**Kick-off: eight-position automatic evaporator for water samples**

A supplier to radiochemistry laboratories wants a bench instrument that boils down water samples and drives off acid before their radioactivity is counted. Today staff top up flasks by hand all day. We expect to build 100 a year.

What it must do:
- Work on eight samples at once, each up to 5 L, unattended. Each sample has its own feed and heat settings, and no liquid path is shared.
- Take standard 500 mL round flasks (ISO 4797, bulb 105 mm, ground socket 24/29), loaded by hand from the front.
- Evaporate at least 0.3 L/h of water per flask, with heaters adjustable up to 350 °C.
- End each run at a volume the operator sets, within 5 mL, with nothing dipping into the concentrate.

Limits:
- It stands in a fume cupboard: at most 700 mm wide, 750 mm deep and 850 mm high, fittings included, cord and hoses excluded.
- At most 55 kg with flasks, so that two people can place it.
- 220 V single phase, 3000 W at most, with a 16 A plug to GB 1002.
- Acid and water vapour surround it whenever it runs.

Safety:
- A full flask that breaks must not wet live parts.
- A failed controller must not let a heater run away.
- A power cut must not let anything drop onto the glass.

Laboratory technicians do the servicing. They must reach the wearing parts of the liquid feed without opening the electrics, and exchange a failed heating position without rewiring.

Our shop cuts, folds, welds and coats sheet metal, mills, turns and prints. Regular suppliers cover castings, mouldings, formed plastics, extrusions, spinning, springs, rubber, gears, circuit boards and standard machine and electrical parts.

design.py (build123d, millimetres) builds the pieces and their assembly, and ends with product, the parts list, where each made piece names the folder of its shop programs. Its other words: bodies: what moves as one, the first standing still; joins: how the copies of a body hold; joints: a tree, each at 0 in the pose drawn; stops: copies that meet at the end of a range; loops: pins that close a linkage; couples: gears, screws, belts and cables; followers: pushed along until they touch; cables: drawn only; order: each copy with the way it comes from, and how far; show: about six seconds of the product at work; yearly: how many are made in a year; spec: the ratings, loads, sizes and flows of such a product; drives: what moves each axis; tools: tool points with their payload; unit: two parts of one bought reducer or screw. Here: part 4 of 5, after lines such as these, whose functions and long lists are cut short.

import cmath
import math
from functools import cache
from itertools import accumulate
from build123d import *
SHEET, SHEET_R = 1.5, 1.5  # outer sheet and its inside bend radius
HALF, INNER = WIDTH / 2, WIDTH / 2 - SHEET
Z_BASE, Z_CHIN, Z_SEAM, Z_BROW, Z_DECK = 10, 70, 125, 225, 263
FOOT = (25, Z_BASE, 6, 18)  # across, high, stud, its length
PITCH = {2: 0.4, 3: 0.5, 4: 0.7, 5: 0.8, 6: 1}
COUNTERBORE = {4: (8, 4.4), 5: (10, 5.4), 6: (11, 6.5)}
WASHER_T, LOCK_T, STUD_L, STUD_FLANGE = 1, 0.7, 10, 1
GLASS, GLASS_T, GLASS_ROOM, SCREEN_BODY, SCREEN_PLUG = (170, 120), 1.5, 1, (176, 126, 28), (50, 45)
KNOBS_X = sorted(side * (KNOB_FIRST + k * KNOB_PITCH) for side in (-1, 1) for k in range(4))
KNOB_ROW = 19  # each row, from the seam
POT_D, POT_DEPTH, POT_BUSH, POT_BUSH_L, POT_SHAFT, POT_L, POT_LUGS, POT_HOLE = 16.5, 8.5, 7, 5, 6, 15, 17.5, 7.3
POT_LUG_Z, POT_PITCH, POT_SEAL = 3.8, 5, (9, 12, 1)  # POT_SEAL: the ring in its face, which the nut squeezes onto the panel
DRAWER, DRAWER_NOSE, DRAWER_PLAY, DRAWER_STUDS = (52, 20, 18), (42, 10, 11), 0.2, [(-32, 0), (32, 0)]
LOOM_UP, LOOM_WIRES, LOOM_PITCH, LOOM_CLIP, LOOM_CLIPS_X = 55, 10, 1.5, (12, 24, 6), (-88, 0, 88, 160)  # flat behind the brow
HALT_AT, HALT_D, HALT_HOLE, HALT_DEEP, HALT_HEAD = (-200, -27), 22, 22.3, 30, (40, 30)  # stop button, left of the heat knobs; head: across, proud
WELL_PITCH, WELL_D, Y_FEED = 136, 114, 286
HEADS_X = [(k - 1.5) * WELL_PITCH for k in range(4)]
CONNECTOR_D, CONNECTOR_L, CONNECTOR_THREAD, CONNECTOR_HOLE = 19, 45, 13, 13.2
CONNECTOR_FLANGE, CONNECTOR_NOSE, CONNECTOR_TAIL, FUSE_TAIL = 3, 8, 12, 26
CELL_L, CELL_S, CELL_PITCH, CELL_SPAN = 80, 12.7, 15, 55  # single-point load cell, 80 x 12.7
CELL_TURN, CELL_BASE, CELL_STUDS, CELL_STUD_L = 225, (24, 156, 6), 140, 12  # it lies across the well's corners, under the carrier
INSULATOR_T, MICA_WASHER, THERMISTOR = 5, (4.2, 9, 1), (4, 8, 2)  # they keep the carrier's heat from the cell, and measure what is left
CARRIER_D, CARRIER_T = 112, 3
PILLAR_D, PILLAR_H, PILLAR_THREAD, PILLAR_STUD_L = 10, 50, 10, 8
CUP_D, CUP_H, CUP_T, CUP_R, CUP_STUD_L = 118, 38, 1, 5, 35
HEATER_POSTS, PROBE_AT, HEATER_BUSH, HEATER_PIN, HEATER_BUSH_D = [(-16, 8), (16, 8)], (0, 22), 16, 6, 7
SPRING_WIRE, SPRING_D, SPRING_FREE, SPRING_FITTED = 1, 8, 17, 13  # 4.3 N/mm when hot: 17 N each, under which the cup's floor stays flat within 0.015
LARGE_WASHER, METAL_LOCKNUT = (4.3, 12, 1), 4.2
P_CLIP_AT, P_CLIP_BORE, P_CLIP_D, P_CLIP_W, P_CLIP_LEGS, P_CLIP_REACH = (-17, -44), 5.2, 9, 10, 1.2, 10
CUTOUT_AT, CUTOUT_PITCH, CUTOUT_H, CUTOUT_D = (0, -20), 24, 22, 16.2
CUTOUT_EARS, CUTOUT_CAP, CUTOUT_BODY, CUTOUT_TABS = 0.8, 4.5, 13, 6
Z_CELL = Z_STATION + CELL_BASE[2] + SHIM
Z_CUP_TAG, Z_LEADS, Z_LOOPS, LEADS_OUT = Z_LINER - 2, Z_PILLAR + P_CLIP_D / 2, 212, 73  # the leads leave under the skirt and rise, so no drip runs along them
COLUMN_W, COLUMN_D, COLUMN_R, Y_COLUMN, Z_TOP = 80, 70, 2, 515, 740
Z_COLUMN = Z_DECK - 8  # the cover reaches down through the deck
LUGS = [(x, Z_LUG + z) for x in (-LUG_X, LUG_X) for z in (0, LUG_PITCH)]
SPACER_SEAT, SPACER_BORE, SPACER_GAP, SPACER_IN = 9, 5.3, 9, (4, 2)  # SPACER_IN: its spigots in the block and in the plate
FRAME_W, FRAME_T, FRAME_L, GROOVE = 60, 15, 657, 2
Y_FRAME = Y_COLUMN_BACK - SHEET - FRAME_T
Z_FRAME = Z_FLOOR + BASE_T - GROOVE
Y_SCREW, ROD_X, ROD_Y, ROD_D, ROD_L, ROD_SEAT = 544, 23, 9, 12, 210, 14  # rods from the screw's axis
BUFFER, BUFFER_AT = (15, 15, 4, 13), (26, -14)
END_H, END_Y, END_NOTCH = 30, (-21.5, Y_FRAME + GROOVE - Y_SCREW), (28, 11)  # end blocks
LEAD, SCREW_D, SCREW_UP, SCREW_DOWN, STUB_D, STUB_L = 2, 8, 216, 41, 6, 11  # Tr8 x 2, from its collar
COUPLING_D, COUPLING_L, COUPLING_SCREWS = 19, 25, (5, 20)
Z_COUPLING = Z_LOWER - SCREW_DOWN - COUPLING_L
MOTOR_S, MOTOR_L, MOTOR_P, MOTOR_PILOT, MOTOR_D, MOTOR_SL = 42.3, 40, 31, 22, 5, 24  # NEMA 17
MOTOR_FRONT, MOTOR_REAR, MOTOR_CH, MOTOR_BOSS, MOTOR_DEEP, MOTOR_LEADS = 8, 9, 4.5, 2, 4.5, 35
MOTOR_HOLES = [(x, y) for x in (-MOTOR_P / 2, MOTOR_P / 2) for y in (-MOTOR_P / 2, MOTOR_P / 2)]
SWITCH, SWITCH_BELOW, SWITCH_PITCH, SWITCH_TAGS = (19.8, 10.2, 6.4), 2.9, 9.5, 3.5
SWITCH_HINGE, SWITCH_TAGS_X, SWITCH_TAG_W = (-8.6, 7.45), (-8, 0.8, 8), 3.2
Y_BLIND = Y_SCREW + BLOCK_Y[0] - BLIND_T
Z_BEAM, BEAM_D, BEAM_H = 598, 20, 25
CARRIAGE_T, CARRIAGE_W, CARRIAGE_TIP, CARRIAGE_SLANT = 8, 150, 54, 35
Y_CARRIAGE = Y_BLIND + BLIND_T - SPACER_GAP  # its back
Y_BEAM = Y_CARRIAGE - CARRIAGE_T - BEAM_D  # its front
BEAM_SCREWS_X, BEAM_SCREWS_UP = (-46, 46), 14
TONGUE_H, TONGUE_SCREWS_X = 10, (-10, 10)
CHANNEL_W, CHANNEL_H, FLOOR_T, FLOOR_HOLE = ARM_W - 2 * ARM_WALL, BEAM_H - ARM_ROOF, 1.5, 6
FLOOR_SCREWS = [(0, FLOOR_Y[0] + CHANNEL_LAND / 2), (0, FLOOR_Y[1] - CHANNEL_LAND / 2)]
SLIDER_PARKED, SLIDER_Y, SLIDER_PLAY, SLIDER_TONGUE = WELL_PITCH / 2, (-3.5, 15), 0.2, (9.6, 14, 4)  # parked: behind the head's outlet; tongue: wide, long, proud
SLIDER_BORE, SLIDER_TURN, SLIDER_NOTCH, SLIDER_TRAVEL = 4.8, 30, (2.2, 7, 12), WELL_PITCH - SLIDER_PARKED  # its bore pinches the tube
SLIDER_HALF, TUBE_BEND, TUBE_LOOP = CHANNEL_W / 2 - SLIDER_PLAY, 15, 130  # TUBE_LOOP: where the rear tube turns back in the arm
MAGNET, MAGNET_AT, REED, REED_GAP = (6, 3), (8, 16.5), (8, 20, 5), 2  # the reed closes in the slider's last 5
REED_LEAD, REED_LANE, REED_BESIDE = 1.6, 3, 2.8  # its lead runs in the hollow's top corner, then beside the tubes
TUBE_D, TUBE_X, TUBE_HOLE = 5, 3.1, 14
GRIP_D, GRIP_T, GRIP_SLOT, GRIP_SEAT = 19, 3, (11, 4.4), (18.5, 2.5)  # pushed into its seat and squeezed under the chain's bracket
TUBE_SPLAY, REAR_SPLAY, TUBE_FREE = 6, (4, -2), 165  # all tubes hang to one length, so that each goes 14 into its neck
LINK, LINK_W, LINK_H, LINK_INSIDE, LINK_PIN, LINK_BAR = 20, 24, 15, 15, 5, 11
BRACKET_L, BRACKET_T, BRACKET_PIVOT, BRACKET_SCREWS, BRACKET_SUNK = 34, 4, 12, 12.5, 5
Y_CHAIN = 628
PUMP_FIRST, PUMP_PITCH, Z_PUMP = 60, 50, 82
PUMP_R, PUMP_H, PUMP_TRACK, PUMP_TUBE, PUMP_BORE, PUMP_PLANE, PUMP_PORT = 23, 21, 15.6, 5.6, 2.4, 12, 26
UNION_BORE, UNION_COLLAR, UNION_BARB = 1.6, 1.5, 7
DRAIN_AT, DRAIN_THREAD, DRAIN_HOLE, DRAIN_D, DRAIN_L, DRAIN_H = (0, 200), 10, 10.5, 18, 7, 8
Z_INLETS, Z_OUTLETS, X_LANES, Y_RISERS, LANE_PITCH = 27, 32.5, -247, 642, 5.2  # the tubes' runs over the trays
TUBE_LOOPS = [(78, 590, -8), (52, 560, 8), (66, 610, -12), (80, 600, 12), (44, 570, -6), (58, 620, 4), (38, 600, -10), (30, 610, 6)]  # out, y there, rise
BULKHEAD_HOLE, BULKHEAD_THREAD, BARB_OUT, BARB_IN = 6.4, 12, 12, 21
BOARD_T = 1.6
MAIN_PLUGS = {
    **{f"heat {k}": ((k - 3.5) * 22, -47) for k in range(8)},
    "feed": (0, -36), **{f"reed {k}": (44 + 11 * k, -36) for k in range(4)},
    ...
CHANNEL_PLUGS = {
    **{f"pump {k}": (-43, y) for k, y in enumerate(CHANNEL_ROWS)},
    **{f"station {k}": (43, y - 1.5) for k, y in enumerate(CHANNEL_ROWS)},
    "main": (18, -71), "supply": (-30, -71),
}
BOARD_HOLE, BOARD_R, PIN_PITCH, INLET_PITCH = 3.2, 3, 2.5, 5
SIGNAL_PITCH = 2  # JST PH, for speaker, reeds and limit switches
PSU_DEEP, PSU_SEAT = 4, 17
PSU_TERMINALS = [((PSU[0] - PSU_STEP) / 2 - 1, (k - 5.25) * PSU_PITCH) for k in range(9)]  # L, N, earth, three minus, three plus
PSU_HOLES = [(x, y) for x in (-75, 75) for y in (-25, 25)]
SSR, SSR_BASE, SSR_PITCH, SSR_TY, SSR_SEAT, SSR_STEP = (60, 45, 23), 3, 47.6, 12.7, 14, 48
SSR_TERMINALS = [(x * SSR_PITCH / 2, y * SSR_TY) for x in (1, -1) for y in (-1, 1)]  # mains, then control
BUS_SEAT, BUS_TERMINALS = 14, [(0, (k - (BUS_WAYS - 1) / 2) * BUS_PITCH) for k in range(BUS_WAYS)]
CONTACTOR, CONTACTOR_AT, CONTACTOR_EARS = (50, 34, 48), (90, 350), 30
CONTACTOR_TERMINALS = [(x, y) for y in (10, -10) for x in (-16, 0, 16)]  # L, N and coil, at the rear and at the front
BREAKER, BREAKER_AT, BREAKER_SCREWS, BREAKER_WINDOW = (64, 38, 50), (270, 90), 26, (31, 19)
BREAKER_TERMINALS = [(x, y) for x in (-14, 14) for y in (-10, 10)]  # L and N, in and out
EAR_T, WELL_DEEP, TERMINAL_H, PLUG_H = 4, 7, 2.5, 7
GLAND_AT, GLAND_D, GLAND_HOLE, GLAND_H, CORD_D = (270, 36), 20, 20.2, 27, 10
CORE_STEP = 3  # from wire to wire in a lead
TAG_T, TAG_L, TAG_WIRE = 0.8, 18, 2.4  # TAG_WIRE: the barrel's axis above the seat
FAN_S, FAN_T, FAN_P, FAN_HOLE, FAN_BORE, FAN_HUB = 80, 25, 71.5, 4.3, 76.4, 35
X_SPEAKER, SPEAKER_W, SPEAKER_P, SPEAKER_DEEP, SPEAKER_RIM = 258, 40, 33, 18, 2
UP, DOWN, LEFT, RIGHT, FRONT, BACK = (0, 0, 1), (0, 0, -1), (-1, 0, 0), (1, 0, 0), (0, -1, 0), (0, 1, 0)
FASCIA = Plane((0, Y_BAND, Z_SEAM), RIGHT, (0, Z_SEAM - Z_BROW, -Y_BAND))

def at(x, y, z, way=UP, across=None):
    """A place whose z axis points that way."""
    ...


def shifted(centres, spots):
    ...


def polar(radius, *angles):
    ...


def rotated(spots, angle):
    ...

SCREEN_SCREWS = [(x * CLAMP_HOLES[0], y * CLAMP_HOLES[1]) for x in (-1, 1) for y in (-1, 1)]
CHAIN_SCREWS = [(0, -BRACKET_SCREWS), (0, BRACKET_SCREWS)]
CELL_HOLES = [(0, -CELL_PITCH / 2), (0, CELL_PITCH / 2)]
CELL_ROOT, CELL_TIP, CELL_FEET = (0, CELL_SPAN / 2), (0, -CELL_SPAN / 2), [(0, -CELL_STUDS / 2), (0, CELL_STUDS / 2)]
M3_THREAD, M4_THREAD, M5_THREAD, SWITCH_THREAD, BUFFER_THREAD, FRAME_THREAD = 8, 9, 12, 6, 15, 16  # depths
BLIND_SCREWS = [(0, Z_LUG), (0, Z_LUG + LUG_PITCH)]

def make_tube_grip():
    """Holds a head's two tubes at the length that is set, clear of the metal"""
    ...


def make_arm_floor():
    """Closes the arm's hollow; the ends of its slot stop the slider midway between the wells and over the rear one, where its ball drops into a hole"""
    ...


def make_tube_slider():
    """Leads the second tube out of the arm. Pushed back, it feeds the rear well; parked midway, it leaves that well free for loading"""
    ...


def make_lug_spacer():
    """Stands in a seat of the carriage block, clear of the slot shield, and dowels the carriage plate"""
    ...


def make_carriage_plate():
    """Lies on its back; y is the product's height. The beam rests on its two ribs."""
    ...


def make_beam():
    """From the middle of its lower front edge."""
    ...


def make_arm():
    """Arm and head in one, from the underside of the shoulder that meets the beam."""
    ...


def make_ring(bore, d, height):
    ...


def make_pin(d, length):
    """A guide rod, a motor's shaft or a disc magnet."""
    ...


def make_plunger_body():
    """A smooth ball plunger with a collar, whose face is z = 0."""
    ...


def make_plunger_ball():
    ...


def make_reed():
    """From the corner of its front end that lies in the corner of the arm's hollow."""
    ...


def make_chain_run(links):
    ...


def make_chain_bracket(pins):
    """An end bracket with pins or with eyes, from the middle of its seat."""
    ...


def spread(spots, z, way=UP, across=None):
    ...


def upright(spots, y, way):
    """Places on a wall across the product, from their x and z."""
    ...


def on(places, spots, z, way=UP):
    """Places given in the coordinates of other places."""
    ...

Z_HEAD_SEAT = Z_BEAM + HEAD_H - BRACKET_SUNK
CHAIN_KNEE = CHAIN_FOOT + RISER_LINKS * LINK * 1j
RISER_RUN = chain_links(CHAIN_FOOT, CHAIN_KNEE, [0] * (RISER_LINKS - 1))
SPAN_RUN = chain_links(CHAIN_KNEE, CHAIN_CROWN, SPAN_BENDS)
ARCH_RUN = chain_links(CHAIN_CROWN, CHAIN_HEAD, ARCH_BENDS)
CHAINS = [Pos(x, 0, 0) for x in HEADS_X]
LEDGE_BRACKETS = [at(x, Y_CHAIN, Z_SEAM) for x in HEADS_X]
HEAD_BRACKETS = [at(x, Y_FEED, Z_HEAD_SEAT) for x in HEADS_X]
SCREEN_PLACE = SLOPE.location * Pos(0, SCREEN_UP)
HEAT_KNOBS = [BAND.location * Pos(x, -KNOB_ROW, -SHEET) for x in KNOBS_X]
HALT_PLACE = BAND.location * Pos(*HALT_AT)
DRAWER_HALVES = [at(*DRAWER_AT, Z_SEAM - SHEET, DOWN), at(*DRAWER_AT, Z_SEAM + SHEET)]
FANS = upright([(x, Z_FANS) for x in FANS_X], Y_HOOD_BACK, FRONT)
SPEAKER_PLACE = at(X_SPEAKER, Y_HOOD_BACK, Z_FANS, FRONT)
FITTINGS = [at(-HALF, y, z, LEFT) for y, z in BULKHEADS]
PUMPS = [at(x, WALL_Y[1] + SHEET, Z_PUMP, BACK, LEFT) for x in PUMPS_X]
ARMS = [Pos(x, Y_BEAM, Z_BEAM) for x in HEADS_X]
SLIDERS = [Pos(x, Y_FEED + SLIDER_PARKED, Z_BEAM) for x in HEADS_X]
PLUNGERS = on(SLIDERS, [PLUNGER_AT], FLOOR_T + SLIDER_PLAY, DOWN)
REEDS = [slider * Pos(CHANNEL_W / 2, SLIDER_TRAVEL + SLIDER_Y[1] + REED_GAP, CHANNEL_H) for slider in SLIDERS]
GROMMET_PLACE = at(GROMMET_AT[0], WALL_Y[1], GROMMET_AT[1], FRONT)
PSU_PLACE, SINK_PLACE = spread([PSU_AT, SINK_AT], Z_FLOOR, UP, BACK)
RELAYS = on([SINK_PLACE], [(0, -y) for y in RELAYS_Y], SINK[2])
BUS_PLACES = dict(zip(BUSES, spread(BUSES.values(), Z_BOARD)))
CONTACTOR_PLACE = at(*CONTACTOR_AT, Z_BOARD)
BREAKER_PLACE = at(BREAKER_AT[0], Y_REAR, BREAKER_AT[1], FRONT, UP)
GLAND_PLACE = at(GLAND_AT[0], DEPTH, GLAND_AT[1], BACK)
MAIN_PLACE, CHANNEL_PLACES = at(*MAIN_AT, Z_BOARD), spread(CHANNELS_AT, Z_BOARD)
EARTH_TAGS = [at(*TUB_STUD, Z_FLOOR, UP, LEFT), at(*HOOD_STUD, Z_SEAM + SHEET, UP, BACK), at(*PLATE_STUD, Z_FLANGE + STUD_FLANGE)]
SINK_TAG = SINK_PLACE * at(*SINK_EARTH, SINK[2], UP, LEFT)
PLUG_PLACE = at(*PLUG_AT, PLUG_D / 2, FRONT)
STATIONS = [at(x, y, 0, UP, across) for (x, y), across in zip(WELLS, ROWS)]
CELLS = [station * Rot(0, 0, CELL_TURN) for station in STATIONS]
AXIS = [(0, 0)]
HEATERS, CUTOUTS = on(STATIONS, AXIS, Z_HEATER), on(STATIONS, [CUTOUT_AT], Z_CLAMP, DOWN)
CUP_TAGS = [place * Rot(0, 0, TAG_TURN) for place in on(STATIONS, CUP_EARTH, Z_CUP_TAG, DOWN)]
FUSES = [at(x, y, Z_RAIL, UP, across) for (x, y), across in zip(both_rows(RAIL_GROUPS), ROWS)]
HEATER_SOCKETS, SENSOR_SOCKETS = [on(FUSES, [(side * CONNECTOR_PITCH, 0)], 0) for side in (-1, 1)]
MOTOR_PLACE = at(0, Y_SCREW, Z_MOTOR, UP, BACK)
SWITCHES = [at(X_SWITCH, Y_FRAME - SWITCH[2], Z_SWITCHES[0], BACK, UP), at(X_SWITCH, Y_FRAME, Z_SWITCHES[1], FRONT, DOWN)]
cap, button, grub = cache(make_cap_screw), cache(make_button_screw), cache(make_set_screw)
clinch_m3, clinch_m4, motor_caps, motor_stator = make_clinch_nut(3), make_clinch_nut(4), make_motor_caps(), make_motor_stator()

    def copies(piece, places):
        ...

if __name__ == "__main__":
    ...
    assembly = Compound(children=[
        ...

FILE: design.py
        *copies(button(3, 8), upright(BLIND_SCREWS, Y_BLIND, FRONT)),  # Shield screw
        *copies(make_lug_spacer(), upright(LUGS, Y_CARRIAGE - SPACER_IN[1], BACK)),  # Lug spacer
        at(0, Y_CARRIAGE, 0, FRONT) * make_carriage_plate(),  # Carriage plate-1
        *copies(make_ring(5.3, 10, WASHER_T), upright(LUGS, Y_CARRIAGE - CARRIAGE_T, FRONT)),  # Lug washer
        *copies(cap(5, 30), upright(LUGS, Y_CARRIAGE - CARRIAGE_T - WASHER_T, FRONT)),  # Lug screw
        Pos(0, Y_BEAM, Z_BEAM) * make_beam(),  # Beam-1
        *copies(cap(5, 16), upright([(x, Z_BEAM + BEAM_SCREWS_UP) for x in BEAM_SCREWS_X], Y_CARRIAGE, BACK)),  # Beam screw
        *copies(make_arm(), ARMS),  # Arm
        *copies(make_arm_floor(), ARMS),  # Arm floor
        *copies(button(3, 6), on(ARMS, FLOOR_SCREWS, 0, DOWN)),  # Floor screw
        *copies(make_tube_slider(), SLIDERS),  # Tube slider
        *copies(make_plunger_body(), PLUNGERS),  # Detent plunger
        *copies(make_plunger_ball(), PLUNGERS),  # Detent ball
        *copies(make_pin(*MAGNET), [slider * at(MAGNET_AT[0], SLIDER_Y[1], MAGNET_AT[1], FRONT) for slider in SLIDERS]),  # Slider magnet
        *copies(make_reed(), REEDS),  # Reed switch
        *copies(cap(4, 12), spread([(x + dx, Y_BEAM + BEAM_D / 2) for x in HEADS_X for dx in TONGUE_SCREWS_X], Z_BEAM + COUNTERBORE[4][1], DOWN)),  # Arm screw

        *copies(make_chain_bracket(pins=True), LEDGE_BRACKETS),  # Chain foot
        *copies(clinch_m3, on(LEDGE_BRACKETS, CHAIN_SCREWS, -SHEET, DOWN)),  # Ledge nut
        *copies(cap(3, 8), on(LEDGE_BRACKETS, CHAIN_SCREWS, BRACKET_T)),  # Ledge screw
        *copies(make_chain_run(RISER_RUN), CHAINS),  # Chain riser
        *copies(make_chain_run(SPAN_RUN), CHAINS),  # Chain span
        *copies(make_chain_run(ARCH_RUN), CHAINS),  # Chain arch
        *copies(make_tube_grip(), on(HEAD_BRACKETS, [(0, 0)], -GRIP_SEAT[1])),  # Tube grip
        *copies(make_chain_bracket(pins=False), HEAD_BRACKETS),  # Chain end
        *copies(cap(3, 10), on(HEAD_BRACKETS, CHAIN_SCREWS, BRACKET_T)),  # Head screw
    ])


# ================================================================ Wires and tubes
def xyz(vector):
    return [round(v, 3) for v in Vector(vector)]


def spot(place, x=0, y=0, z=0):
    return Plane(place).from_local_coords((x, y, z))


def bent(corners, radius, body="frame"):
    """Points and directions along straight runs with rounded corners."""
    points = [Vector(c) for c in corners]
    ways = [(b - a).normalized() for a, b in zip(points, points[1:])]
    through = [(points[0], ways[0])]
    for corner, before, after in zip(points[1:], ways, ways[1:]):
        reach = radius * math.tan(math.radians(before.get_angle(after)) / 2)
        through += [(corner - before * reach, before), (corner + after * reach, after)]
    through.append((points[-1], ways[-1]))
    return [[body, xyz(p), xyz(way)] for k, (p, way) in enumerate(through) if k == 0 or (p - through[k - 1][0]).length > 1]


def over(start, end, z):
    """The two corners of a run at height z, plumb with its ends."""
    return [(*xyz(start)[:2], z), (*xyz(end)[:2], z)]


def wire(d, colour, lead, z, trail, sheath="plastic"):
    """A wire that follows its first corners, crosses the bay at height z and follows its last ones."""
    return {"d": d, "finish": f"{colour} {sheath}", "through": bent([*lead, *over(lead[-1], trail[0], z), *trail], 4 * d)}


def main_plug(name, dx=0, dy=0):
    return spot(MAIN_PLACE, MAIN_PLUGS[name][0] + dx, MAIN_PLUGS[name][1] + dy, BOARD_T)


def channel_plug(board, name, dx=0, dy=0):
    return spot(CHANNEL_PLACES[board], CHANNEL_PLUGS[name][0] + dx, CHANNEL_PLUGS[name][1] + dy, BOARD_T)


def bus_way(name, k):
    return spot(BUS_PLACES[name], *BUS_TERMINALS[k], BUS_SEAT)


def supply_terminal(k):
    return spot(PSU_PLACE, *PSU_TERMINALS[k], PSU_SEAT + TERMINAL_H)


def contactor_terminal(k, dy=0):
    return spot(CONTACTOR_PLACE, *CONTACTOR_TERMINALS[k], CONTACTOR[2] - WELL_DEEP + TERMINAL_H) + (0, dy, 0)


def breaker_lead(k):
    return [spot(BREAKER_PLACE, *BREAKER_TERMINALS[k], z) for z in (BREAKER[2] - WELL_DEEP + TERMINAL_H, BREAKER[2] + 25)]


def halt_lead(k, row):
    """From a contact of the stop button: its lower row (-1) takes the supply's plus leads, and its upper row (1) passes them on."""
    return [spot(HALT_PLACE, 6 * (k - 1), 5 * row, -HALT_DEEP - reach) for reach in (0, 25 + 5 * row)]


def tag_lead(place, length=12):
    return [spot(place, x, 0, TAG_WIRE) for x in (TAG_L, TAG_L + length)]


def station_wires(k):
    """What lifts out with a station: heater circuit, earth, thermocouple, load cell and its thermistor, each up to its plug.

    All that starts inside the skirt is nickel or thermocouple wire in mica and glass braid, for 450 C, crimped on with nickel and in one length up to the plug.
    The clip holds the three mains leads off the carrier."""
    tabs = [spot(CUTOUTS[k], side * CUTOUT_TABS, 0, CUTOUT_H) for side in (-1, 1)]
    *pins, probe = [spot(HEATERS[k], *xy, -HEATER_BUSH - HEATER_PIN) for xy in (*HEATER_POSTS, PROBE_AT)]
    mains, sensor = [[spot(place[k], step * CORE_STEP, 0, CONNECTOR_FLANGE + CONNECTOR_L) for step in (1, 0, -1)] for place in (HEATER_SOCKETS, SENSOR_SOCKETS)]

    def hot(d, colour, *corners):
        return {"d": d, "finish": f"{colour} glass fibre", "through": bent(corners, 3.4 * d)}

    def way_out(x, rise, end):
        out = spot(STATIONS[k], x, rise - LEADS_OUT, Z_LEADS + rise)
        return [out, *over(out, end, Z_LOOPS - rise), end]

    def from_cell(d, x, y, end):
        corners = [spot(CELLS[k], x, along, Z_CELL + CELL_S / 2) for along in (y, CARRIER_D / 2)]
        return wire(d, "grey", [*corners, spot(STATIONS[k], rotated([(x, CARRIER_D / 2)], CELL_TURN)[0][0], -LEADS_OUT, corners[0].Z)], Z_LOOPS, [end])

    wires, starts = [], (tabs[:1], pins[:1], tag_lead(CUP_TAGS[k], 6))
    for colour, start, (dx, rise), end in zip(("brown", "blue", "green"), starts, polar((P_CLIP_BORE - 2.4) / 2, -30, 90, 210), mains):
        ahead = spot(STATIONS[k], P_CLIP_AT[0] + dx, P_CLIP_AT[1] + P_CLIP_W, Z_LEADS + rise)
        drop = [(start[0].X, start[0].Y, ahead.Z)] * (len(start) == 1)
        wires.append(hot(2.4, colour, *start, *drop, ahead, *way_out(P_CLIP_AT[0] + dx, rise, end)))
    return [*wires, hot(2.4, "white", tabs[1], *over(tabs[1], pins[1], Z_LEADS + 2), pins[1]),
            hot(3, "green", probe, (probe.X, probe.Y, Z_LEADS - 1), *way_out(-P_CLIP_AT[0], -1, sensor[2])),
            from_cell(3, 0, CELL_L / 2, sensor[0]), from_cell(1.2, (CELL_S + THERMISTOR[2]) / 2, CELL_TIP[1] + THERMISTOR[1] / 2, sensor[1])]


def channel_wires(k):
    """What stays in the tub: from the blocks through fuse and relay to a station's sockets, relay control, sensors and pump motor."""
    board, row, z = k // 4, k % 4, 86 + 2 * k
    relay = [spot(RELAYS[k], *xy, SSR_SEAT + TERMINAL_H) for xy in SSR_TERMINALS]
    mains, sensor, fuse = [[spot(place[k], step * CORE_STEP, 0, -tail) for step in (1, 0, -1)]
                           for place, tail in ((HEATER_SOCKETS, CONNECTOR_TAIL), (SENSOR_SOCKETS, CONNECTOR_TAIL), (FUSES, FUSE_TAIL))]
    motor = spot(PUMPS[k], 0, -MOTOR_S / 2, -MOTOR_LEADS)
    return [
        wire(3.4, "brown", [bus_way("live", k + 2)], z, [fuse[0]]), wire(2.4, "brown", [fuse[2]], z, [relay[0]]), wire(2.4, "brown", [relay[1]], z, [mains[0]]),
        wire(2.4, "blue", [mains[1]], z, [bus_way("neutral", k + 2)]), wire(2.4, "green", [mains[2]], z, [bus_way("earth", k + 2)]),
        *[wire(1.4, colour, [main_plug(f"relay {k}", side * PIN_PITCH / 2)], 60 + k, [terminal]) for colour, side, terminal in zip(("red", "black"), (-1, 1), relay[2:])],
        *[wire(3, colour, [tail], 68 + 3 * row, [channel_plug(board, f"station {row}", 0, pin * PIN_PITCH)])
          for colour, tail, pin in (("grey", sensor[0], 1), ("green", sensor[2], -2.5))],
        wire(3, "black", [motor, *over(motor, motor - (0, 46, 0), motor.Z - 15)], 72 + 3 * row, [channel_plug(board, f"pump {row}")]),
    ]


def knob_wires(k):
    """Three wires from the lugs of a channel's heat potentiometer, which stands in the tub."""
    wires = []
    for lug, colour in zip((-1, 0, 1), ("red", "yellow", "black")):
        start, below = [spot(HEAT_KNOBS[k], lug * POT_PITCH, -POT_LUGS - reach, 0.25 - POT_LUG_Z) for reach in (0, 18)]
        wires.append(wire(1.4, colour, [start], below.Z, [main_plug(f"heat {k}", lug * PIN_PITCH)]))
    return wires


def hood_wires():
    """No wire crosses the seam. The feed potentiometers share two rails from lug to lug; these and the eight wipers lie in clips and end in the hood's plug,
    with the screen's cable and the earth lead. From the socket, three fixed cables go on in the tub."""
    def contact(half, x):
        return spot(DRAWER_HALVES[half], x, 0, DRAWER[2])

    def behind(x, up, deep=0):
        return spot(FASCIA.location, x, up, 0.25 - POT_LUG_Z - SHEET - deep)

    tips, wires, (x_loom, x_screen, x_earth) = KNOB_ROW + POT_LUGS, [], (-11, 9, 19)
    for lug, colour, up, deep in ((-1, "red", tips - 1, 9), (1, "black", tips - 3, 12)):
        for left, right in zip(KNOBS_X, KNOBS_X[1:]):
            ends = (left + lug * POT_PITCH + 0.7, right + lug * POT_PITCH - 0.7)
            corners = [behind(ends[0], up, 0.25), *[behind(x, up, deep) for x in ends], behind(ends[1], up, 0.25)]
            wires.append({"d": 1.4, "finish": f"{colour} plastic", "through": bent(corners, 5)})
    lugs = [(KNOBS_X[-1] + POT_PITCH, "black"), (KNOBS_X[-1], "yellow"), (KNOBS_X[-1] - POT_PITCH, "red"), *[(x, "yellow") for x in KNOBS_X[-2::-1]]]
    for lane, (x, colour) in enumerate(lugs):
        lane -= (LOOM_WIRES - 1) / 2
        end, up = contact(1, x_loom + lane * PIN_PITCH), LOOM_UP + lane * LOOM_PITCH
        turn = behind(end.X, up)
        wires.append({"d": 1.4, "finish": f"{colour} plastic", "through": bent([behind(x, tips), behind(x, up), turn, (end.X, end.Y, turn.Z), end], 5)})
    screen = [spot(SCREEN_PLACE, *SCREEN_PLUG, -SCREEN_BODY[2] - PLUG_H - reach) for reach in (0, 20)]
    return [*wires, {"d": 4, "finish": "grey plastic", "through": bent([*screen, (*xyz(contact(1, x_screen))[:2], screen[1].Z), contact(1, x_screen)], 14)},
            wire(3.4, "green", tag_lead(EARTH_TAGS[1], 15), 168, [contact(1, x_earth)]),
            wire(5.6, "grey", [contact(0, x_loom)], 80, [main_plug("feed")]), wire(4, "grey", [contact(0, x_screen)], 70, [main_plug("screen")]),
            wire(3.4, "green", [contact(0, x_earth)], 62, [bus_way("earth", 1)])]

def lift_wires():
    motor = [spot(MOTOR_PLACE, 0, -MOTOR_S / 2 - reach, -MOTOR_LEADS) for reach in (0, 12.5)]
    wires = [wire(3, "black", [*motor, motor[1] - (0, 0, 45), (motor[1].X, Y_FRAME - 6, Z_COLUMN - 15)], 82, [main_plug("lift")])]
    for side, x in zip((-1, 1), SWITCH_TAGS_X[::2]):
        low, home = [spot(place, x, 1 - SWITCH_BELOW - SWITCH_TAGS, SWITCH[2] / 2) + (0, side * (SWITCH_TAG_W + 1.4) / 2, 0) for place in SWITCHES]
        duct = (-(FRAME_W / 2 + 4 - 1.5 * side), Y_FRAME - SWITCH[2] / 2)
        wires += [wire(1.4, "yellow", [low, *over(low, duct, Z_COUPLING + 16 - 2 * side)], 80, [main_plug("low", 0, side * SIGNAL_PITCH / 2)]),
                  wire(1.4, "white", [home, *over(home, (duct[0], Y_FRAME + 10), Z_FRAME + FRAME_L + 9 + 2 * side)], 83, [main_plug("home", 0, side * SIGNAL_PITCH / 2)])]
    return wires


def supply_wires():
    core = spot(GLAND_PLACE, z=-20)
    wires = [{"d": CORD_D, "finish": "white plastic", "through": [["frame", xyz(p), xyz(way)] for p, way in (
        (core, BACK), (spot(GLAND_PLACE, z=GLAND_H + 2), BACK), ((308, 718, 24), (1, 0, -0.25)), ((346, 678, 10), (0, -1, -0.15)),
        ((385, 595, CORD_D / 2), (1, -0.7, 0)), ((470, 535, CORD_D / 2), (1, -1, 0)), ((525, 430, CORD_D / 2), (0.2, -1, 0)), (spot(PLUG_PLACE), FRONT))]}]
    for k, (colour, side) in enumerate((("brown", -1), ("blue", 1))):
        start, (terminal, ahead) = core + (2 * side, 0, 1), breaker_lead(k)
        onward = breaker_lead(k + 2)
        wires += [{"d": 3.4, "finish": f"{colour} plastic", "through": bent([start, start - (0, 15, 0), (ahead.X, ahead.Y, start.Z), ahead, terminal], 14)},
                  {"d": 3.4, "finish": f"{colour} plastic", "through": bent([*onward, (*xyz(contactor_terminal(k, 1.8))[:2], onward[1].Z), contactor_terminal(k, 1.8)], 14)},
                  wire(3.4, colour, [contactor_terminal(k + 3)], 80, [bus_way(("live", "neutral")[k], 11)]),
                  wire(3.4, colour, [contactor_terminal(k, -1.8)], 86, [supply_terminal(k)])]
    wires += [wire(3.4, "green", [core - (0, 0, 2.5), core - (0, 50, 2.5), core - (35, 85, 2.5)], 70, [bus_way("earth", 11)]),
              wire(3.4, "green", tag_lead(EARTH_TAGS[0], 15), 76, [bus_way("earth", 10)]),
              wire(3.4, "green", tag_lead(EARTH_TAGS[2], 26), 66, [bus_way("earth", 13)]),
              wire(3.4, "green", tag_lead(SINK_TAG, 15), 80, [bus_way("earth", 12)]),
              wire(3.4, "green", [supply_terminal(2)], 56, [bus_way("earth", 0)])]
    for colour, side, first, coil in (("black", -1, 3, 2), ("red", 1, 6, 5)):
        plugs = [main_plug("supply", 0, side * INLET_PITCH / 2), *[channel_plug(board, "supply", side * INLET_PITCH / 2) for board in (0, 1)]]
        for k, plug in enumerate(plugs):
            if colour == "red":  # each plus lead passes through a contact of the stop button
                wires += [wire(2.4, colour, [supply_terminal(first + k)], 66 + 3 * k, halt_lead(k, -1)[::-1]),
                          wire(2.4, colour, halt_lead(k, 1), 76 + 3 * k, [plug])]
            else:
                wires.append(wire(2.4, colour, [supply_terminal(first + k)], 76 + 3 * k, [plug]))
        wires += [wire(1.4, colour, [main_plug("contactor", 0, side * PIN_PITCH / 2)], 74, [contactor_terminal(coil)]),
                  wire(1.4, colour, [spot(SPEAKER_PLACE, 3 * side, -14.7, SPEAKER_DEEP - 4)], 110, [main_plug("speaker", side * SIGNAL_PITCH / 2)])]
        wires += [wire(1.4, colour, [spot(fan, side, -FAN_S / 2, FAN_T - 2)], 108, [main_plug(f"fan {k}", 0, side * PIN_PITCH / 2)]) for k, fan in enumerate(FANS)]
    return wires + [wire(1.2, "grey", [main_plug(f"channels {k}")], 46 + 8 * k, [channel_plug(k, "main")]) for k in range(2)]


def arc(body, start, way, toward, angle):
    """Points and directions round a tube's tightest bend, from start along way and turning toward the other direction."""
    way, toward = Vector(way).normalized(), Vector(toward).normalized()
    turns = [math.radians(a) for a in range(0, angle + 1, 30)]
    return [[body, xyz(Vector(start) + (way * math.sin(a) + toward * (1 - math.cos(a))) * TUBE_BEND), xyz(way * math.cos(a) + toward * math.sin(a))] for a in turns]


def rear_tube(head):
    """From the grip back along the arm's floor, round a loop, and forward into the slider. The loop rolls along as the slider moves"""
    feed, outlet = Vector(HEADS_X[head], Y_FEED, Z_BEAM), f"outlet {head + 1}"
    low, wall = FLOOR_T + TUBE_D / 2 + 0.1, (CHANNEL_W - TUBE_D) / 2 - 0.1
    right, left = [Vector(*polar(1, 90 + side * SLIDER_TURN)[0]) for side in (-1, 1)]
    down = arc("carriage", feed + (TUBE_X, 0, low + TUBE_BEND), DOWN, right, 90)
    loop = arc("carriage", feed + (wall, TUBE_LOOP, low), BACK, (-2 * wall, 0, 2 * math.sqrt(TUBE_BEND**2 - wall**2)), 180)
    mouth = feed + (0, SLIDER_PARKED, FLOOR_T + TUBE_BEND) + left * TUBE_BEND
    along = arc("carriage", down[-1][1], right, (-right.Y, right.X), SLIDER_TURN)[1:]
    return [*down, *along, *loop, [outlet, xyz(feed + (-wall + 0.5, SLIDER_PARKED + 30, FLOOR_T + TUBE_BEND + 1)), FRONT],
            [outlet, xyz(mouth + left * 3), xyz(-left)], *arc(outlet, mouth, -left, DOWN, 90),
            *[[outlet, xyz(feed + (dx, SLIDER_PARKED + dy, -drop)), DOWN] for dx, dy, drop in ((0, 0, SLIDER_TONGUE[2]), (*REAR_SPLAY, TUBE_FREE))]]


def in_chain(head, x, outward=0):
    """Points and directions through the middles of a chain's moving links, so far to the outside of its arch."""
    through = []
    for body, links in ((f"span {head + 1}", SPAN_RUN), (f"arch {head + 1}", ARCH_RUN)):
        for y, z, heading in links:
            way = Vector(0, math.cos(math.radians(heading)), math.sin(math.radians(heading)))
            through.append([body, xyz(way * LINK / 2 + way.cross(Vector(RIGHT)) * outward + (x, y, z)), xyz(way)])
    return through


def reed_lead(head):
    """Two cores, from the main board past the column's frame, through the pump wall and up the chain; in the arm they are glued into the hollow's corner."""
    x, lane, radius = HEADS_X[head], (head - 1.5) * (REED_LEAD + 0.2), 5
    plug, wall, reed = main_plug(f"reed {head}"), spot(GROMMET_PLACE, 0, lane), spot(REEDS[head], -REED_LEAD / 2, 0, -REED_LEAD / 2)
    beside, behind, y_lane, z_lane, y_riser = FRAME_W / 2 + 4.5, wall.Y - 8, Y_CHAIN + 11 - lane, Z_SEAM - SHEET - radius, Y_CHAIN + REED_BESIDE
    fixed = [plug, *[(*xy, wall.Z) for xy in ((plug.X, plug.Y), (beside, Y_COLUMN), (beside, behind), (wall.X, behind), (wall.X, y_lane))], (wall.X, y_lane, z_lane),
             (x - math.copysign(8, x), y_lane, z_lane), (x, y_riser, z_lane), (x, y_riser, CHAIN_KNEE.imag - LINK / 2)]
    y_grip, y_turn, z_turn = Y_FEED - REED_BESIDE, Y_FEED - TUBE_HOLE, Z_BEAM + CHANNEL_H - REED_LANE
    in_arm = [(x, y_grip, Z_HEAD_SEAT + BRACKET_T), (x, y_grip, z_turn), (x, y_turn, z_turn), (reed.X, y_turn, reed.Z), reed]
    return {"d": REED_LEAD, "finish": "black plastic", "through": [*bent(fixed, radius), *in_chain(head, x, REED_BESIDE), *bent(in_arm, radius, "carriage")]}


def feed_tubes(k):
    """From the sample container to the bulkhead, on to the pump, and through a chain to the head (front well) or the slider (rear well)."""
    head, rear = divmod(k, 2)
    x, radius = HEADS_X[head] + (-1, 1)[rear] * TUBE_X, TUBE_BEND + 1
    inlet, outlet = [spot(PUMPS[k], way * PUMP_TRACK, -PUMP_PORT - UNION_COLLAR, PUMP_PLANE) for way in (-1, 1)]
    barb, (out, y_out, rise) = spot(FITTINGS[k], z=3), TUBE_LOOPS[k]
    x_lane, y_lane, z_lane = X_LANES - head * LANE_PITCH, inlet.Y + head * LANE_PITCH, Z_INLETS + rear * LANE_PITCH
    jog = [(inlet.X - 60, y_lane), (inlet.X - 25, inlet.Y)] * (head > 0)
    lanes = [(*xy, z_lane) for xy in [(x_lane, barb.Y), (x_lane, y_lane), *jog, (inlet.X, inlet.Y)]]
    through = bent([outlet, *over(outlet, (x, Y_RISERS), Z_OUTLETS), (x, Y_RISERS, Z_PUMP - 20), (x, Y_CHAIN, Z_PUMP + 20), (x, Y_CHAIN, CHAIN_KNEE.imag - LINK / 2)], radius)
    through += [*in_chain(head, x), ["carriage", [x, Y_FEED, Z_HEAD_SEAT + BRACKET_T], DOWN]]
    through += rear_tube(head) if rear else [["carriage", [x, Y_FEED, Z_BEAM], DOWN], ["carriage", [HEADS_X[head] - TUBE_SPLAY, Y_FEED, Z_BEAM - TUBE_FREE], DOWN]]
    outside = [((-HALF - 14 - out / 2, barb.Y + (y_out - barb.Y) / 3, barb.Z + rise), (-0.4, 1, -0.1)),
               ((-HALF - out, y_out, 48), (0, 0.8, -1)), ((-HALF - out / 3, y_out + 75, TUBE_D / 2), (0.7, 1, 0))]
    return [{"d": TUBE_D, "finish": TUBE, "through": points} for points in (
        [["frame", xyz(barb), LEFT], *arc("frame", spot(FITTINGS[k], z=BARB_OUT), LEFT, BACK, 60), *[["frame", xyz(p), xyz(way)] for p, way in outside]],
        bent([spot(FITTINGS[k], z=-BULKHEAD_THREAD), (x_lane, barb.Y, barb.Z), *lanes, inlet], radius), through)]


# ================================================================ Product
def each(count, *names):
    return [f"{name}-{k}" for name in names for k in range(1, count + 1)]


def own(k, count, *names):
    """The copies of station k, which has so many of each."""
    return [name for piece in names for name in each(count * k, piece)[-count:]]


def put(way, travel, *copies):
    return {"put": [name for group in copies for name in ([group] if isinstance(group, str) else group)], "from": xyz(way), "travel": travel}


def lead_in(path, *copies):
    return {"put": put(UP, 0, *copies)["put"], "path": [xyz(move) for move in path]}


def made(material, finish, *names):
    return {name: {"folder": name.lower().replace(" ", "_"), "material": material, "finish": finish} for name in names}


def standard(size, *names, **more):
    return {name: {"bought": size, **more} for name in names}


def unit(title, parts):
    """A bought unit: material, finish, grams and further words of each of its parts."""
    return {name: {"bought": title, "material": material, "finish": finish, "grams": grams, **(more[0] if more else {})}
            for name, (material, finish, grams, *more) in parts.items()}


def threads(male, d, pitch, spots, z0, z1):
    return [{"male": male, "d": d, "pitch": pitch, "from": [x, y, z0], "to": [x, y, z1]} for x, y in spots]


def threaded(*args):
    return {"threads": threads(*args)}


def weld_stud(name, d, length, grams):
    return unit(f"weld stud M{d} x {length}, ISO 13918 PT, stainless A2", {name: (STAINLESS, "stainless steel", grams, threaded(True, d, PITCH[d], AXIS, 2, length))})


def turning(name, body, place, **more):
    return {"name": name, "type": "hinge", "on": "frame", "moves": body, "at": xyz(spot(place)), "axis": xyz(Plane(place).z_dir), **more}


WHITE, BLACK, TUBE = "#e4e1da paint", "matt black anodised", "#cfd8d3 silicone hose"
ZINC, ALUMINIUM, BRIGHT, STAINLESS = "galvanised steel DX51D", "aluminium 6061-T6", "aluminium 5052-H32", "stainless steel 304"
MOTOR_PARTS = ("die-cast aluminium", "aluminium", 53, threaded(False, 3, 0.5, MOTOR_HOLES, 0, -MOTOR_DEEP)), ("laminated steel", "black paint", 223)
SOCKET_THREADS = {"threads": threads(True, CONNECTOR_THREAD, 1, AXIS, -1, -CONNECTOR_TAIL) + threads(True, CONNECTOR_THREAD, 1, AXIS, CONNECTOR_FLANGE, CONNECTOR_FLANGE + CONNECTOR_NOSE)}
PLUG_THREADS = threaded(False, CONNECTOR_THREAD, 1, AXIS, 0, CONNECTOR_NOSE + 1)
PUMP_PARTS = ("Pump motor caps", "Pump motor stator", "Pump head", "Pump cover", "Pump rotor", "Pump tube", "Pump unions")

PIECES = {
    **made(STAINLESS, WHITE, "Tub", "Tub front", "Tub back", "Side packer", "Side frame", "Frame bracket", "Pump wall", "Hood", "Hood front", "Hood back", "Well rim",
           "Hood eave", "Service panel", "Column cover", "Column back", "Column cap", "Column collar"),
    **made(ZINC, "zinc steel", "Screen clamp", "Tray keeper"),
    **made(BRIGHT, "aluminium", "Socket rail", "Cell base", "Carrier", "Cell shim"),
    **made(BRIGHT, BLACK, "Arm floor"),
    **made(ALUMINIUM, "aluminium", "Leg", "Column frame", "Column foot", "End block", "Motor plate", "Carriage block"),
    **made(ALUMINIUM, BLACK, "Carriage plate", "Beam", "Arm", "Insert"),
    **made("aluminium 6063-T6", "aluminium", "Heat sink"),
    **made(STAINLESS, "stainless steel", "Station plate", "Plate rib", "Cup", "Cup skirt", "Heater clamp", "Lug spacer"),
    **made("PA12", "black plastic", "Tube slider"),
    **made("phenolic laminate", "#b39a2e plastic", "Slot shield"),
    **made("phenolic laminate", "brown plastic", "Cell insulator"),
    **made("silicone", "black rubber", "Tube grip"),
    **made("foam", "black foam", "Collar seal"),
    **made("PP", "white plastic", "Drip tray"),
    **made("FR4", "green", "Main board", "Channel board"),

    **standard("ISO4762 M2x10", "Switch screw"),
    **standard("ISO4762 M3x8", "Pump screw", "Ledge screw", finish="stainless steel"),
    **standard("ISO4762 M3x10", "Nut screw", "Head screw", finish="stainless steel"),
    **standard("ISO4762 M3x16", "Motor screw"),
    **standard("ISO4762 M4x8", "Screen screw", "Earth screw"),
    **standard("ISO4762 M4x10", "Relay screw", "Switchgear screw"),
    **standard("ISO4762 M4x12", "Arm screw"),
    **standard("ISO4762 M4x20", "Carrier screw", finish="stainless steel"),
    **standard("ISO4762 M4x20", "Tie screw"),
    **standard("ISO4762 M5x16", "Block screw", "Beam screw"),
    **standard("ISO4762 M5x30", "Lug screw", finish="stainless steel"),
    **standard("ISO4762 M6x20", "Frame screw"),
    **standard("ISO7380 M3x4", "Cut-out screw", finish="stainless steel"),
    **standard("ISO7380 M3x6", "Hood screw", "Panel screw", "Keeper screw", "Board screw", "Floor screw", finish="stainless steel"),
    **standard("ISO7380 M3x8", "Speaker screw", "Breaker screw", "Shield screw", finish="stainless steel"),
    **standard("ISO7380 M4x5", "Supply screw"),
    **standard("ISO7380 M4x6", "Plate screw", "Eave screw", finish="stainless steel"),
    **standard("ISO7380 M4x8", "Sink screw", finish="stainless steel"),
    **standard("ISO7380 M4x10", "Pillar screw", "Clip screw", "Cover screw", finish="stainless steel"),
    **standard("ISO7380 M5x12", "Leg screw", finish="stainless steel"),
    **standard("ISO7380 M6x16", "Column screw"),
    **standard("ISO10642 M5x20", "Cell screw", finish="stainless steel"),
    **standard("ISO4017 M3x6", "Overload stop", finish="stainless steel"),
    **standard("ISO4026 M4x6", "Coupling screw"),
    **standard("ISO4026 M4x8", "Rod screw"),
    **standard("TAPPING 5.5x9.5", "Fan screw"),
    **standard("ISO4032 M3", "Speaker nut", "Connector nut", finish="stainless steel"),
    **standard("ISO4032 M4", "Earth nut", "Cup nut", "Clip nut", finish="stainless steel"),
    **standard("ISO4032 M5", "Base nut", finish="stainless steel"),
    **standard("ISO4032 M6", "Foot nut", finish="stainless steel"),
    **standard("ISO4035 M6", "Bulkhead nut", finish="stainless steel"),
    **standard("ISO10511 M8x1", "Locknut"),
    **standard("ISO7089 M5", "Lug washer", finish="stainless steel"),
    # All clinch parts are of hardened stainless, as softer ones would not press into the stainless sheet.
    **standard("CLINCH M3", "Panel nut", "Side nut", "Ledge nut", "Pump nut", "Keeper nut", finish="stainless steel"),
    **standard("CLINCH M4", "Tie nut", finish="stainless steel"),
    **standard("STANDOFF M3x6", "Board standoff", finish="stainless steel"),
    **standard("STANDOFF M4x6", "Switchgear standoff", "Eave standoff", finish="stainless steel"),
    **standard("STUD M3x10", "Connector stud", finish="stainless steel"),
    **standard("STUD M4x10", "Earth stud", finish="stainless steel"),
    **standard("MAGNET 6x3", "Slider magnet"),
    **standard("BEARING 608", "Bearing outer ring", "Bearing inner ring"),

    **unit("toothed lock washer DIN 6798 A, M4", {"Earth lock washer": ("spring steel", "zinc steel", 0.2)}),
    **unit("toothed lock washer DIN 6798 A, M4, stainless", {"Cup lock washer": ("stainless spring steel 301", "stainless steel", 0.2)}),
    **unit(f"compression spring {SPRING_WIRE} x {SPRING_D}, free length {SPRING_FREE}, 6 active coils, Inconel X-750", {
        "Heater spring": ("Inconel X-750", "stainless steel", 1.1)}),
    **unit("large washer ISO 7093 M4, 12 x 1, stainless", {"Heater washer": (STAINLESS, "stainless steel", 0.8)}),
    **unit("all-metal lock nut DIN 980 V, M4, stainless", {"Heater nut": (STAINLESS, "stainless steel", 0.9, threaded(False, 4, 0.7, AXIS, 0, METAL_LOCKNUT))}),
    **unit("insulating washer 4.2 x 9 x 1, bonded mica", {"Carrier washer": ("mica laminate", "light grey ceramic", 0.1)}),
    **unit("P-clip 5 mm, band 10 wide, stainless with a silicone cushion, 250 C, M4", {"Lead clip": (STAINLESS, "stainless steel", 2.5)}),
    **weld_stud("Cup stud", 4, CUP_STUD_L, 3), **weld_stud("Pillar stud", 4, PILLAR_STUD_L, 0.8),
    **weld_stud("Plate stud", 4, STUD_L, 1), **weld_stud("Base stud", 5, CELL_STUD_L, 1.7),
    **unit("self-adhesive nylon washer 3.4 x 12 x 0.8", {"Glide washer": ("PA6", "white plastic", 0.1)}),
    **unit("smooth ball plunger 6 x 7 with collar, ball 5, stroke 1.6, stainless, 6 to 12 N", {
        "Detent plunger": ("stainless steel 303", "stainless steel", 0.6), "Detent ball": ("hardened stainless steel 420", "stainless steel", 0.5)}),
    **unit("sealed reed switch 20 x 8 x 5, normally open, 0.5 A, with its lead", {"Reed switch": ("PBT-GF30", "black plastic", 1.4)}),
    **unit("snap-in recessed handle 110 x 42, for sheet of 1.5 mm", {"Handle": ("ABS", "white plastic", 17)}),
    **unit("rubber grommet for a 12 mm hole, 12 x 8, 1.5 mm panel", {"Grommet": ("rubber", "black rubber", 0.9, {"flexible": True})}),
    **unit("self-adhesive clip for flat cable of 16 mm", {"Loom clip": ("PA66", "white plastic", 1.3)}),
    **unit("blind-mate drawer connector, socket half, floating 2 mm, 14 poles of 3 A and a leading earth of 25 A", {"Hood socket": ("PBT-GF30 V0", "black plastic", 24)}),
    **unit("blind-mate drawer connector, pin half, 14 poles of 3 A and a leading earth of 25 A", {"Hood plug": ("PBT-GF30 V0", "black plastic", 19)}),
    **unit("crimp ring tag for 2.5 mm2, M4", {"Earth tag": ("copper", "tin", 1.5)}),
    **unit("nickel ring terminal 0.75 mm2, M4", {"Cup tag": ("nickel", "nickel", 1.4)}),
    **unit("rubber foot with stud 25 x 10, M6 x 18, 28 kg", {
        "Foot stud": ("zinc steel", "zinc steel", 9.9, threaded(True, 6, 1, AXIS, 0, FOOT[3])), "Foot": ("rubber", "black rubber", 4)}),
    **unit("rubber foot with stud 15 x 15, M4 x 13", {
        "Buffer stud": ("zinc steel", "zinc steel", 2.6, threaded(True, 4, 0.7, AXIS, 0, BUFFER[3])), "Buffer": ("rubber", "black rubber", 2.4)}),
    **unit("banjo drain fitting M10 x 1 with a sealing lip and a barb for hose of 6 mm bore", {
        "Drain bolt": ("PVDF", "white plastic", 1, threaded(True, DRAIN_THREAD, 1, AXIS, -1, -DRAIN_L)),
        "Drain elbow": ("PVDF", "white plastic", 3, threaded(False, DRAIN_THREAD, 1, AXIS, 0, 1 - DRAIN_H))}),
    **unit("circular panel socket M13, keyed, 3 poles, 250 V 13 A, IP68", {"Heater socket": ("PA66 V0", "black plastic", 6, SOCKET_THREADS)}),
    **unit("circular panel socket M13, keyed, 7 poles, IP68", {"Sensor socket": ("PA66 V0", "blue plastic", 6, SOCKET_THREADS)}),
    **unit("circular cable plug M13, keyed, 3 poles, 250 V 13 A, IP68", {"Heater plug": ("PA66 V0", "black plastic", 12, PLUG_THREADS)}),
    **unit("circular cable plug M13, keyed, 7 poles, IP68", {"Sensor plug": ("PA66 V0", "blue plastic", 12, PLUG_THREADS)}),
    **unit("panel fuse holder M13 with fuse 5 x 20, T2.5 A 250 V, IP67", {
        "Fuse holder": ("PA66 V0", "black plastic", 7, threaded(True, CONNECTOR_THREAD, 1, AXIS, -1, -CONNECTOR_TAIL))}),
    **unit("panel nut M13 x 1", {"Socket nut": ("PA66 V0", "black plastic", 0.6, threaded(False, CONNECTOR_THREAD, 1, AXIS, 0, 4))}),
    **unit("axial fan with brushless motor, 80 x 25, 24 V 2 W, 64 m3/h", {
        "Fan frame": ("pbt, glass-filled", "black plastic", 43.5), "Fan rotor": ("pbt, glass-filled", "dark grey plastic", 30)}),
    **unit("voice loudspeaker 40 mm square, 8 ohm 2 W", {
        "Speaker frame": ("zinc steel", "zinc steel", 43), "Speaker cone": ("paper", "black paper", 0.8)}),
    **unit("touch screen 8 inch with serial port, 24 V 5 W", {
        "Screen case": ("ABS", "#1c1e22 plastic", 420, threaded(False, 4, 0.7, SCREEN_SCREWS, -SCREEN_BODY[2], M4_THREAD - SCREEN_BODY[2])),
        "Screen glass": ("glass", "#27333b gloss plastic", 80), "Screen gasket": ("foam", "black foam", 2)}),
    **unit("latching stop button 22 mm, red mushroom head 40 mm, three breaking contacts 24 V DC 3 A, IP65", {
        "Stop button": ("PA66 V0", "red plastic", 40, threaded(True, HALT_D, 1.5, AXIS, 0, -12)),
        "Stop button nut": ("PA66 V0", "black plastic", 2, threaded(False, HALT_D, 1.5, AXIS, 0, 4))}),
    **unit("rotary potentiometer 16 mm, 10k linear, D shaft 15, M7, sealed at shaft and panel", {
        "Potentiometer": ("zinc steel", "zinc steel", 6.5, threaded(True, POT_BUSH, 0.75, AXIS, 1, POT_BUSH_L)),
        "Potentiometer shaft": ("aluminium", "aluminium", 1.6),
        "Potentiometer seal": ("rubber", "black rubber", 0.1),
        "Potentiometer nut": ("brass", "nickel", 0.5, threaded(False, POT_BUSH, 0.75, AXIS, 0, 2))}),
    **unit("control knob for shaft 6 mm D, 12 x 16, black", {"Feed knob": ("ABS", "black plastic", 1.5)}),
    **unit("pointer knob for shaft 6 mm D, skirt 14 x 16, red cap", {"Heat knob": ("ABS", "#2b2628 plastic", 1.1), "Heat knob cap": ("ABS", "#a3323a plastic", 0.1)}),
    **unit("barbed bulkhead union for tube of 3 mm bore, M6", {"Bulkhead": ("PVDF", "white plastic", 1.1, threaded(True, 6, 1, AXIS, 0, -BULKHEAD_THREAD))}),
    **unit("peristaltic pump with stepper motor, 24 V 10 W, 43 mL/min", dict(zip(PUMP_PARTS, (
        *MOTOR_PARTS, ("PA6-GF30", "grey plastic", 32), ("PC", "clear", 5), ("stainless steel 303", "stainless steel", 22),
        ("silicone", TUBE, 2.7, {"tube": PUMP_TUBE}), ("PVDF", "white plastic", 0.4))))),
    **unit("switching power supply in a case, 220 V to 24 V 200 W", {
        "Power supply": ("aluminium", "aluminium", 625, threaded(False, 4, 0.7, PSU_HOLES, 0, PSU_DEEP)),
        "Supply strip": ("PA6 V0", "black plastic", 25), "Supply terminals": ("brass", "nickel", 6)}),
    **unit("solid state relay 250 V AC 10 A, input 24 V DC", {
        "Relay base": ("aluminium", "aluminium", 20.5), "Relay": ("PBT-GF30 V0", "white plastic", 75), "Relay terminals": ("brass", "nickel", 4)}),
    **unit("terminal distribution block, 14 push-in spring clamps, 24 A", {
        "Distribution block": ("PA6 V0", "grey plastic", 35), "Distribution bar": ("brass", "tin", 40)}),
    **unit("contactor, two poles, 25 A 250 V, coil 24 V DC 3 W", {"Contactor": ("PA6-GF30 V0", "light grey plastic", 130), "Contactor terminals": ("brass", "nickel", 4.6)}),
    **unit("two-pole circuit breaker and mains switch, 16 A, 30 mA", {
        "Breaker": ("PA6-GF30 V0", "black plastic", 150, threaded(False, 3, 0.5, [(-BREAKER_SCREWS, 0), (BREAKER_SCREWS, 0)], 0, M3_THREAD)),
        "Breaker rocker": ("PA6", "red plastic", 1), "Breaker terminals": ("brass", "nickel", 3)}),
    **unit("nylon cable gland M20 x 1.5 for a 10 mm cord", {
        "Cord gland": ("PA6", "light grey plastic", 12.8, threaded(True, GLAND_D, 1.5, AXIS, 0, -8)),
        "Gland nut": ("PA6", "light grey plastic", 2, threaded(False, GLAND_D, 1.5, AXIS, 0, 6))}),
    **unit("moulded mains plug GB 1002, 16 A 250 V, on a cord of 3 x 2.5 mm2", {"Mains plug": ("PVC", "white plastic", 45), "Plug pins": ("brass", "nickel", 7)}),
    **unit("NTC thermistor 10k in a flat case 8 x 4 x 2, with its lead", {"Thermistor": ("epoxy", "black plastic", 0.1)}),
    **unit("single-point load cell 5 kg, class C3, 80 x 12.7 x 12.7", {"Load cell": ("aluminium", "aluminium", 27, {
        "threads": threads(False, 4, 0.7, CELL_HOLES, CELL_S, 0) + threads(False, 5, 0.8, shifted([(0, CELL_SPAN)], CELL_HOLES), 0, CELL_S)})}),
    **unit("steatite pillar 10 x 50, M4 at both ends", {"Pillar": ("steatite ceramic", "white ceramic", 10, {
        "threads": threads(False, 4, 0.7, AXIS, 0, PILLAR_THREAD) + threads(False, 4, 0.7, AXIS, PILLAR_H, PILLAR_H - PILLAR_THREAD)})}),
    **unit("thermal cut-out with manual reset, ceramic bimetal disc, 400 C, 250 V 10 A", {
        "Cut-out cap": ("stainless steel", "stainless steel", 2.3), "Cut-out": ("steatite ceramic", "white ceramic", 4.2), "Cut-out tabs": ("nickel-plated steel", "nickel", 0.7)}),
    **unit("punched disc of ceramic fibre board 114 x 10, 1260 C", {"Liner": ("ceramic fibre board", "white ceramic", 32)}),
    **unit("ceramic infrared heater 90 mm, 220 V 350 W, with thermocouple type K", {
        "Heater": ("ceramic", "white ceramic", 175), "Heater terminals": ("nickel", "nickel", 0.7), "Thermocouple": (STAINLESS, "stainless steel", 1)}),
    **unit("round flask 500 mL, socket 24/29", {"Flask": ("borosilicate glass", "clear", 124, {"prop": True})}),
    **unit(f"linear shaft {ROD_D} h6 x {ROD_L}, hardened and ground", {"Guide rod": ("hardened shaft steel", "chrome", 186)}),
    **unit("linear ball bush 12 x 21 x 57, long, 657 N", {"Ball bush": ("bearing steel", "ground steel", 80)}),
    **unit("shaft circlip DIN 471 21 x 1.2", {"Circlip": ("spring steel", "blackened spring steel", 1.4, {"flexible": True})}),
    **unit("lead screw Tr8 x 2 with machined ends and flanged nut", {
        "Lead screw": ("stainless steel 304", "stainless steel", 88, threaded(True, SCREW_D, 1, AXIS, 2 - END_H, -SCREW_DOWN)),
        "Lead nut": ("phosphor bronze", "bronze", 12)}),
    **unit("beam coupling 19 x 25, bores 5 and 6", {"Coupling": ("aluminium", "aluminium", 16, {"threads": [
        {"male": False, "d": 4, "pitch": 0.7, "from": [-COUPLING_D / 2, 0, z], "to": [-d / 2, 0, z]} for d, z in zip((MOTOR_D, STUB_D), COUPLING_SCREWS)]})}),
    **unit("NEMA stepper motor 17, 42 x 40, D shaft 5, 0.42 N m", {
        "Lift motor caps": MOTOR_PARTS[0], "Lift motor stator": MOTOR_PARTS[1], "Lift motor shaft": ("stainless steel 303", "ground steel", 4.1)}),
    **unit("roller lever microswitch 20 x 10, 5 A, with short solder tags", {
        "Limit switch": ("pbt", "black plastic", 1.3), "Switch lever": ("stainless steel 301", "stainless steel", 0.3), "Switch tags": ("brass", "silver", 0.14)}),
    **unit("cable chain 10 x 15, pitch 20, with end brackets", {
        name: ("PA6-GF30", "#26282e plastic", grams) for name, grams in (("Chain foot", 5), ("Chain riser", 62), ("Chain span", 73), ("Chain arch", 18), ("Chain end", 5))}),
}

KNOBS = [f"{row} {k}" for row in ("feed", "heat") for k in range(1, 9)]
KNOB_COPIES = [[name] for name in each(8, "Feed knob")] + [[f"Heat knob-{k}", f"Heat knob cap-{k}"] for k in range(1, 9)]
BODIES = {
    "frame": [],
    "carriage": [*each(1, "Carriage block", "Lead nut", "Slot shield", "Carriage plate", "Beam"), *each(2, "Ball bush", "Shield screw", "Beam screw"),
                 *each(4, "Circlip", "Nut screw", "Lug spacer", "Lug washer", "Lug screw", "Arm", "Arm floor", "Reed switch", "Tube grip", "Chain end"),
                 *each(8, "Arm screw", "Floor screw", "Head screw")],
    **{f"outlet {k}": [f"Tube slider-{k}", f"Detent plunger-{k}", f"Slider magnet-{k}"] for k in range(1, 5)},
    **{f"detent ball {k}": [f"Detent ball-{k}"] for k in range(1, 5)},
    "lift screw": [*each(1, "Lead screw", "Locknut", "Coupling", "Lift motor shaft"), *each(2, "Coupling screw"), *each(3, "Bearing inner ring")],
    **{f"{run} {k}": [f"Chain {run}-{k}"] for run in ("span", "arch") for k in range(1, 5)},
    **{f"pump rotor {k}": [f"Pump rotor-{k}"] for k in range(1, 9)},
    **{f"fan rotor {k}": [f"Fan rotor-{k}"] for k in (1, 2)},
    **{f"switch lever {k}": [f"Switch lever-{k}"] for k in (1, 2)},
    **{f"{knob} knob": [f"Potentiometer shaft-{k}", *parts] for k, (knob, parts) in enumerate(zip(KNOBS, KNOB_COPIES), 1)},
}
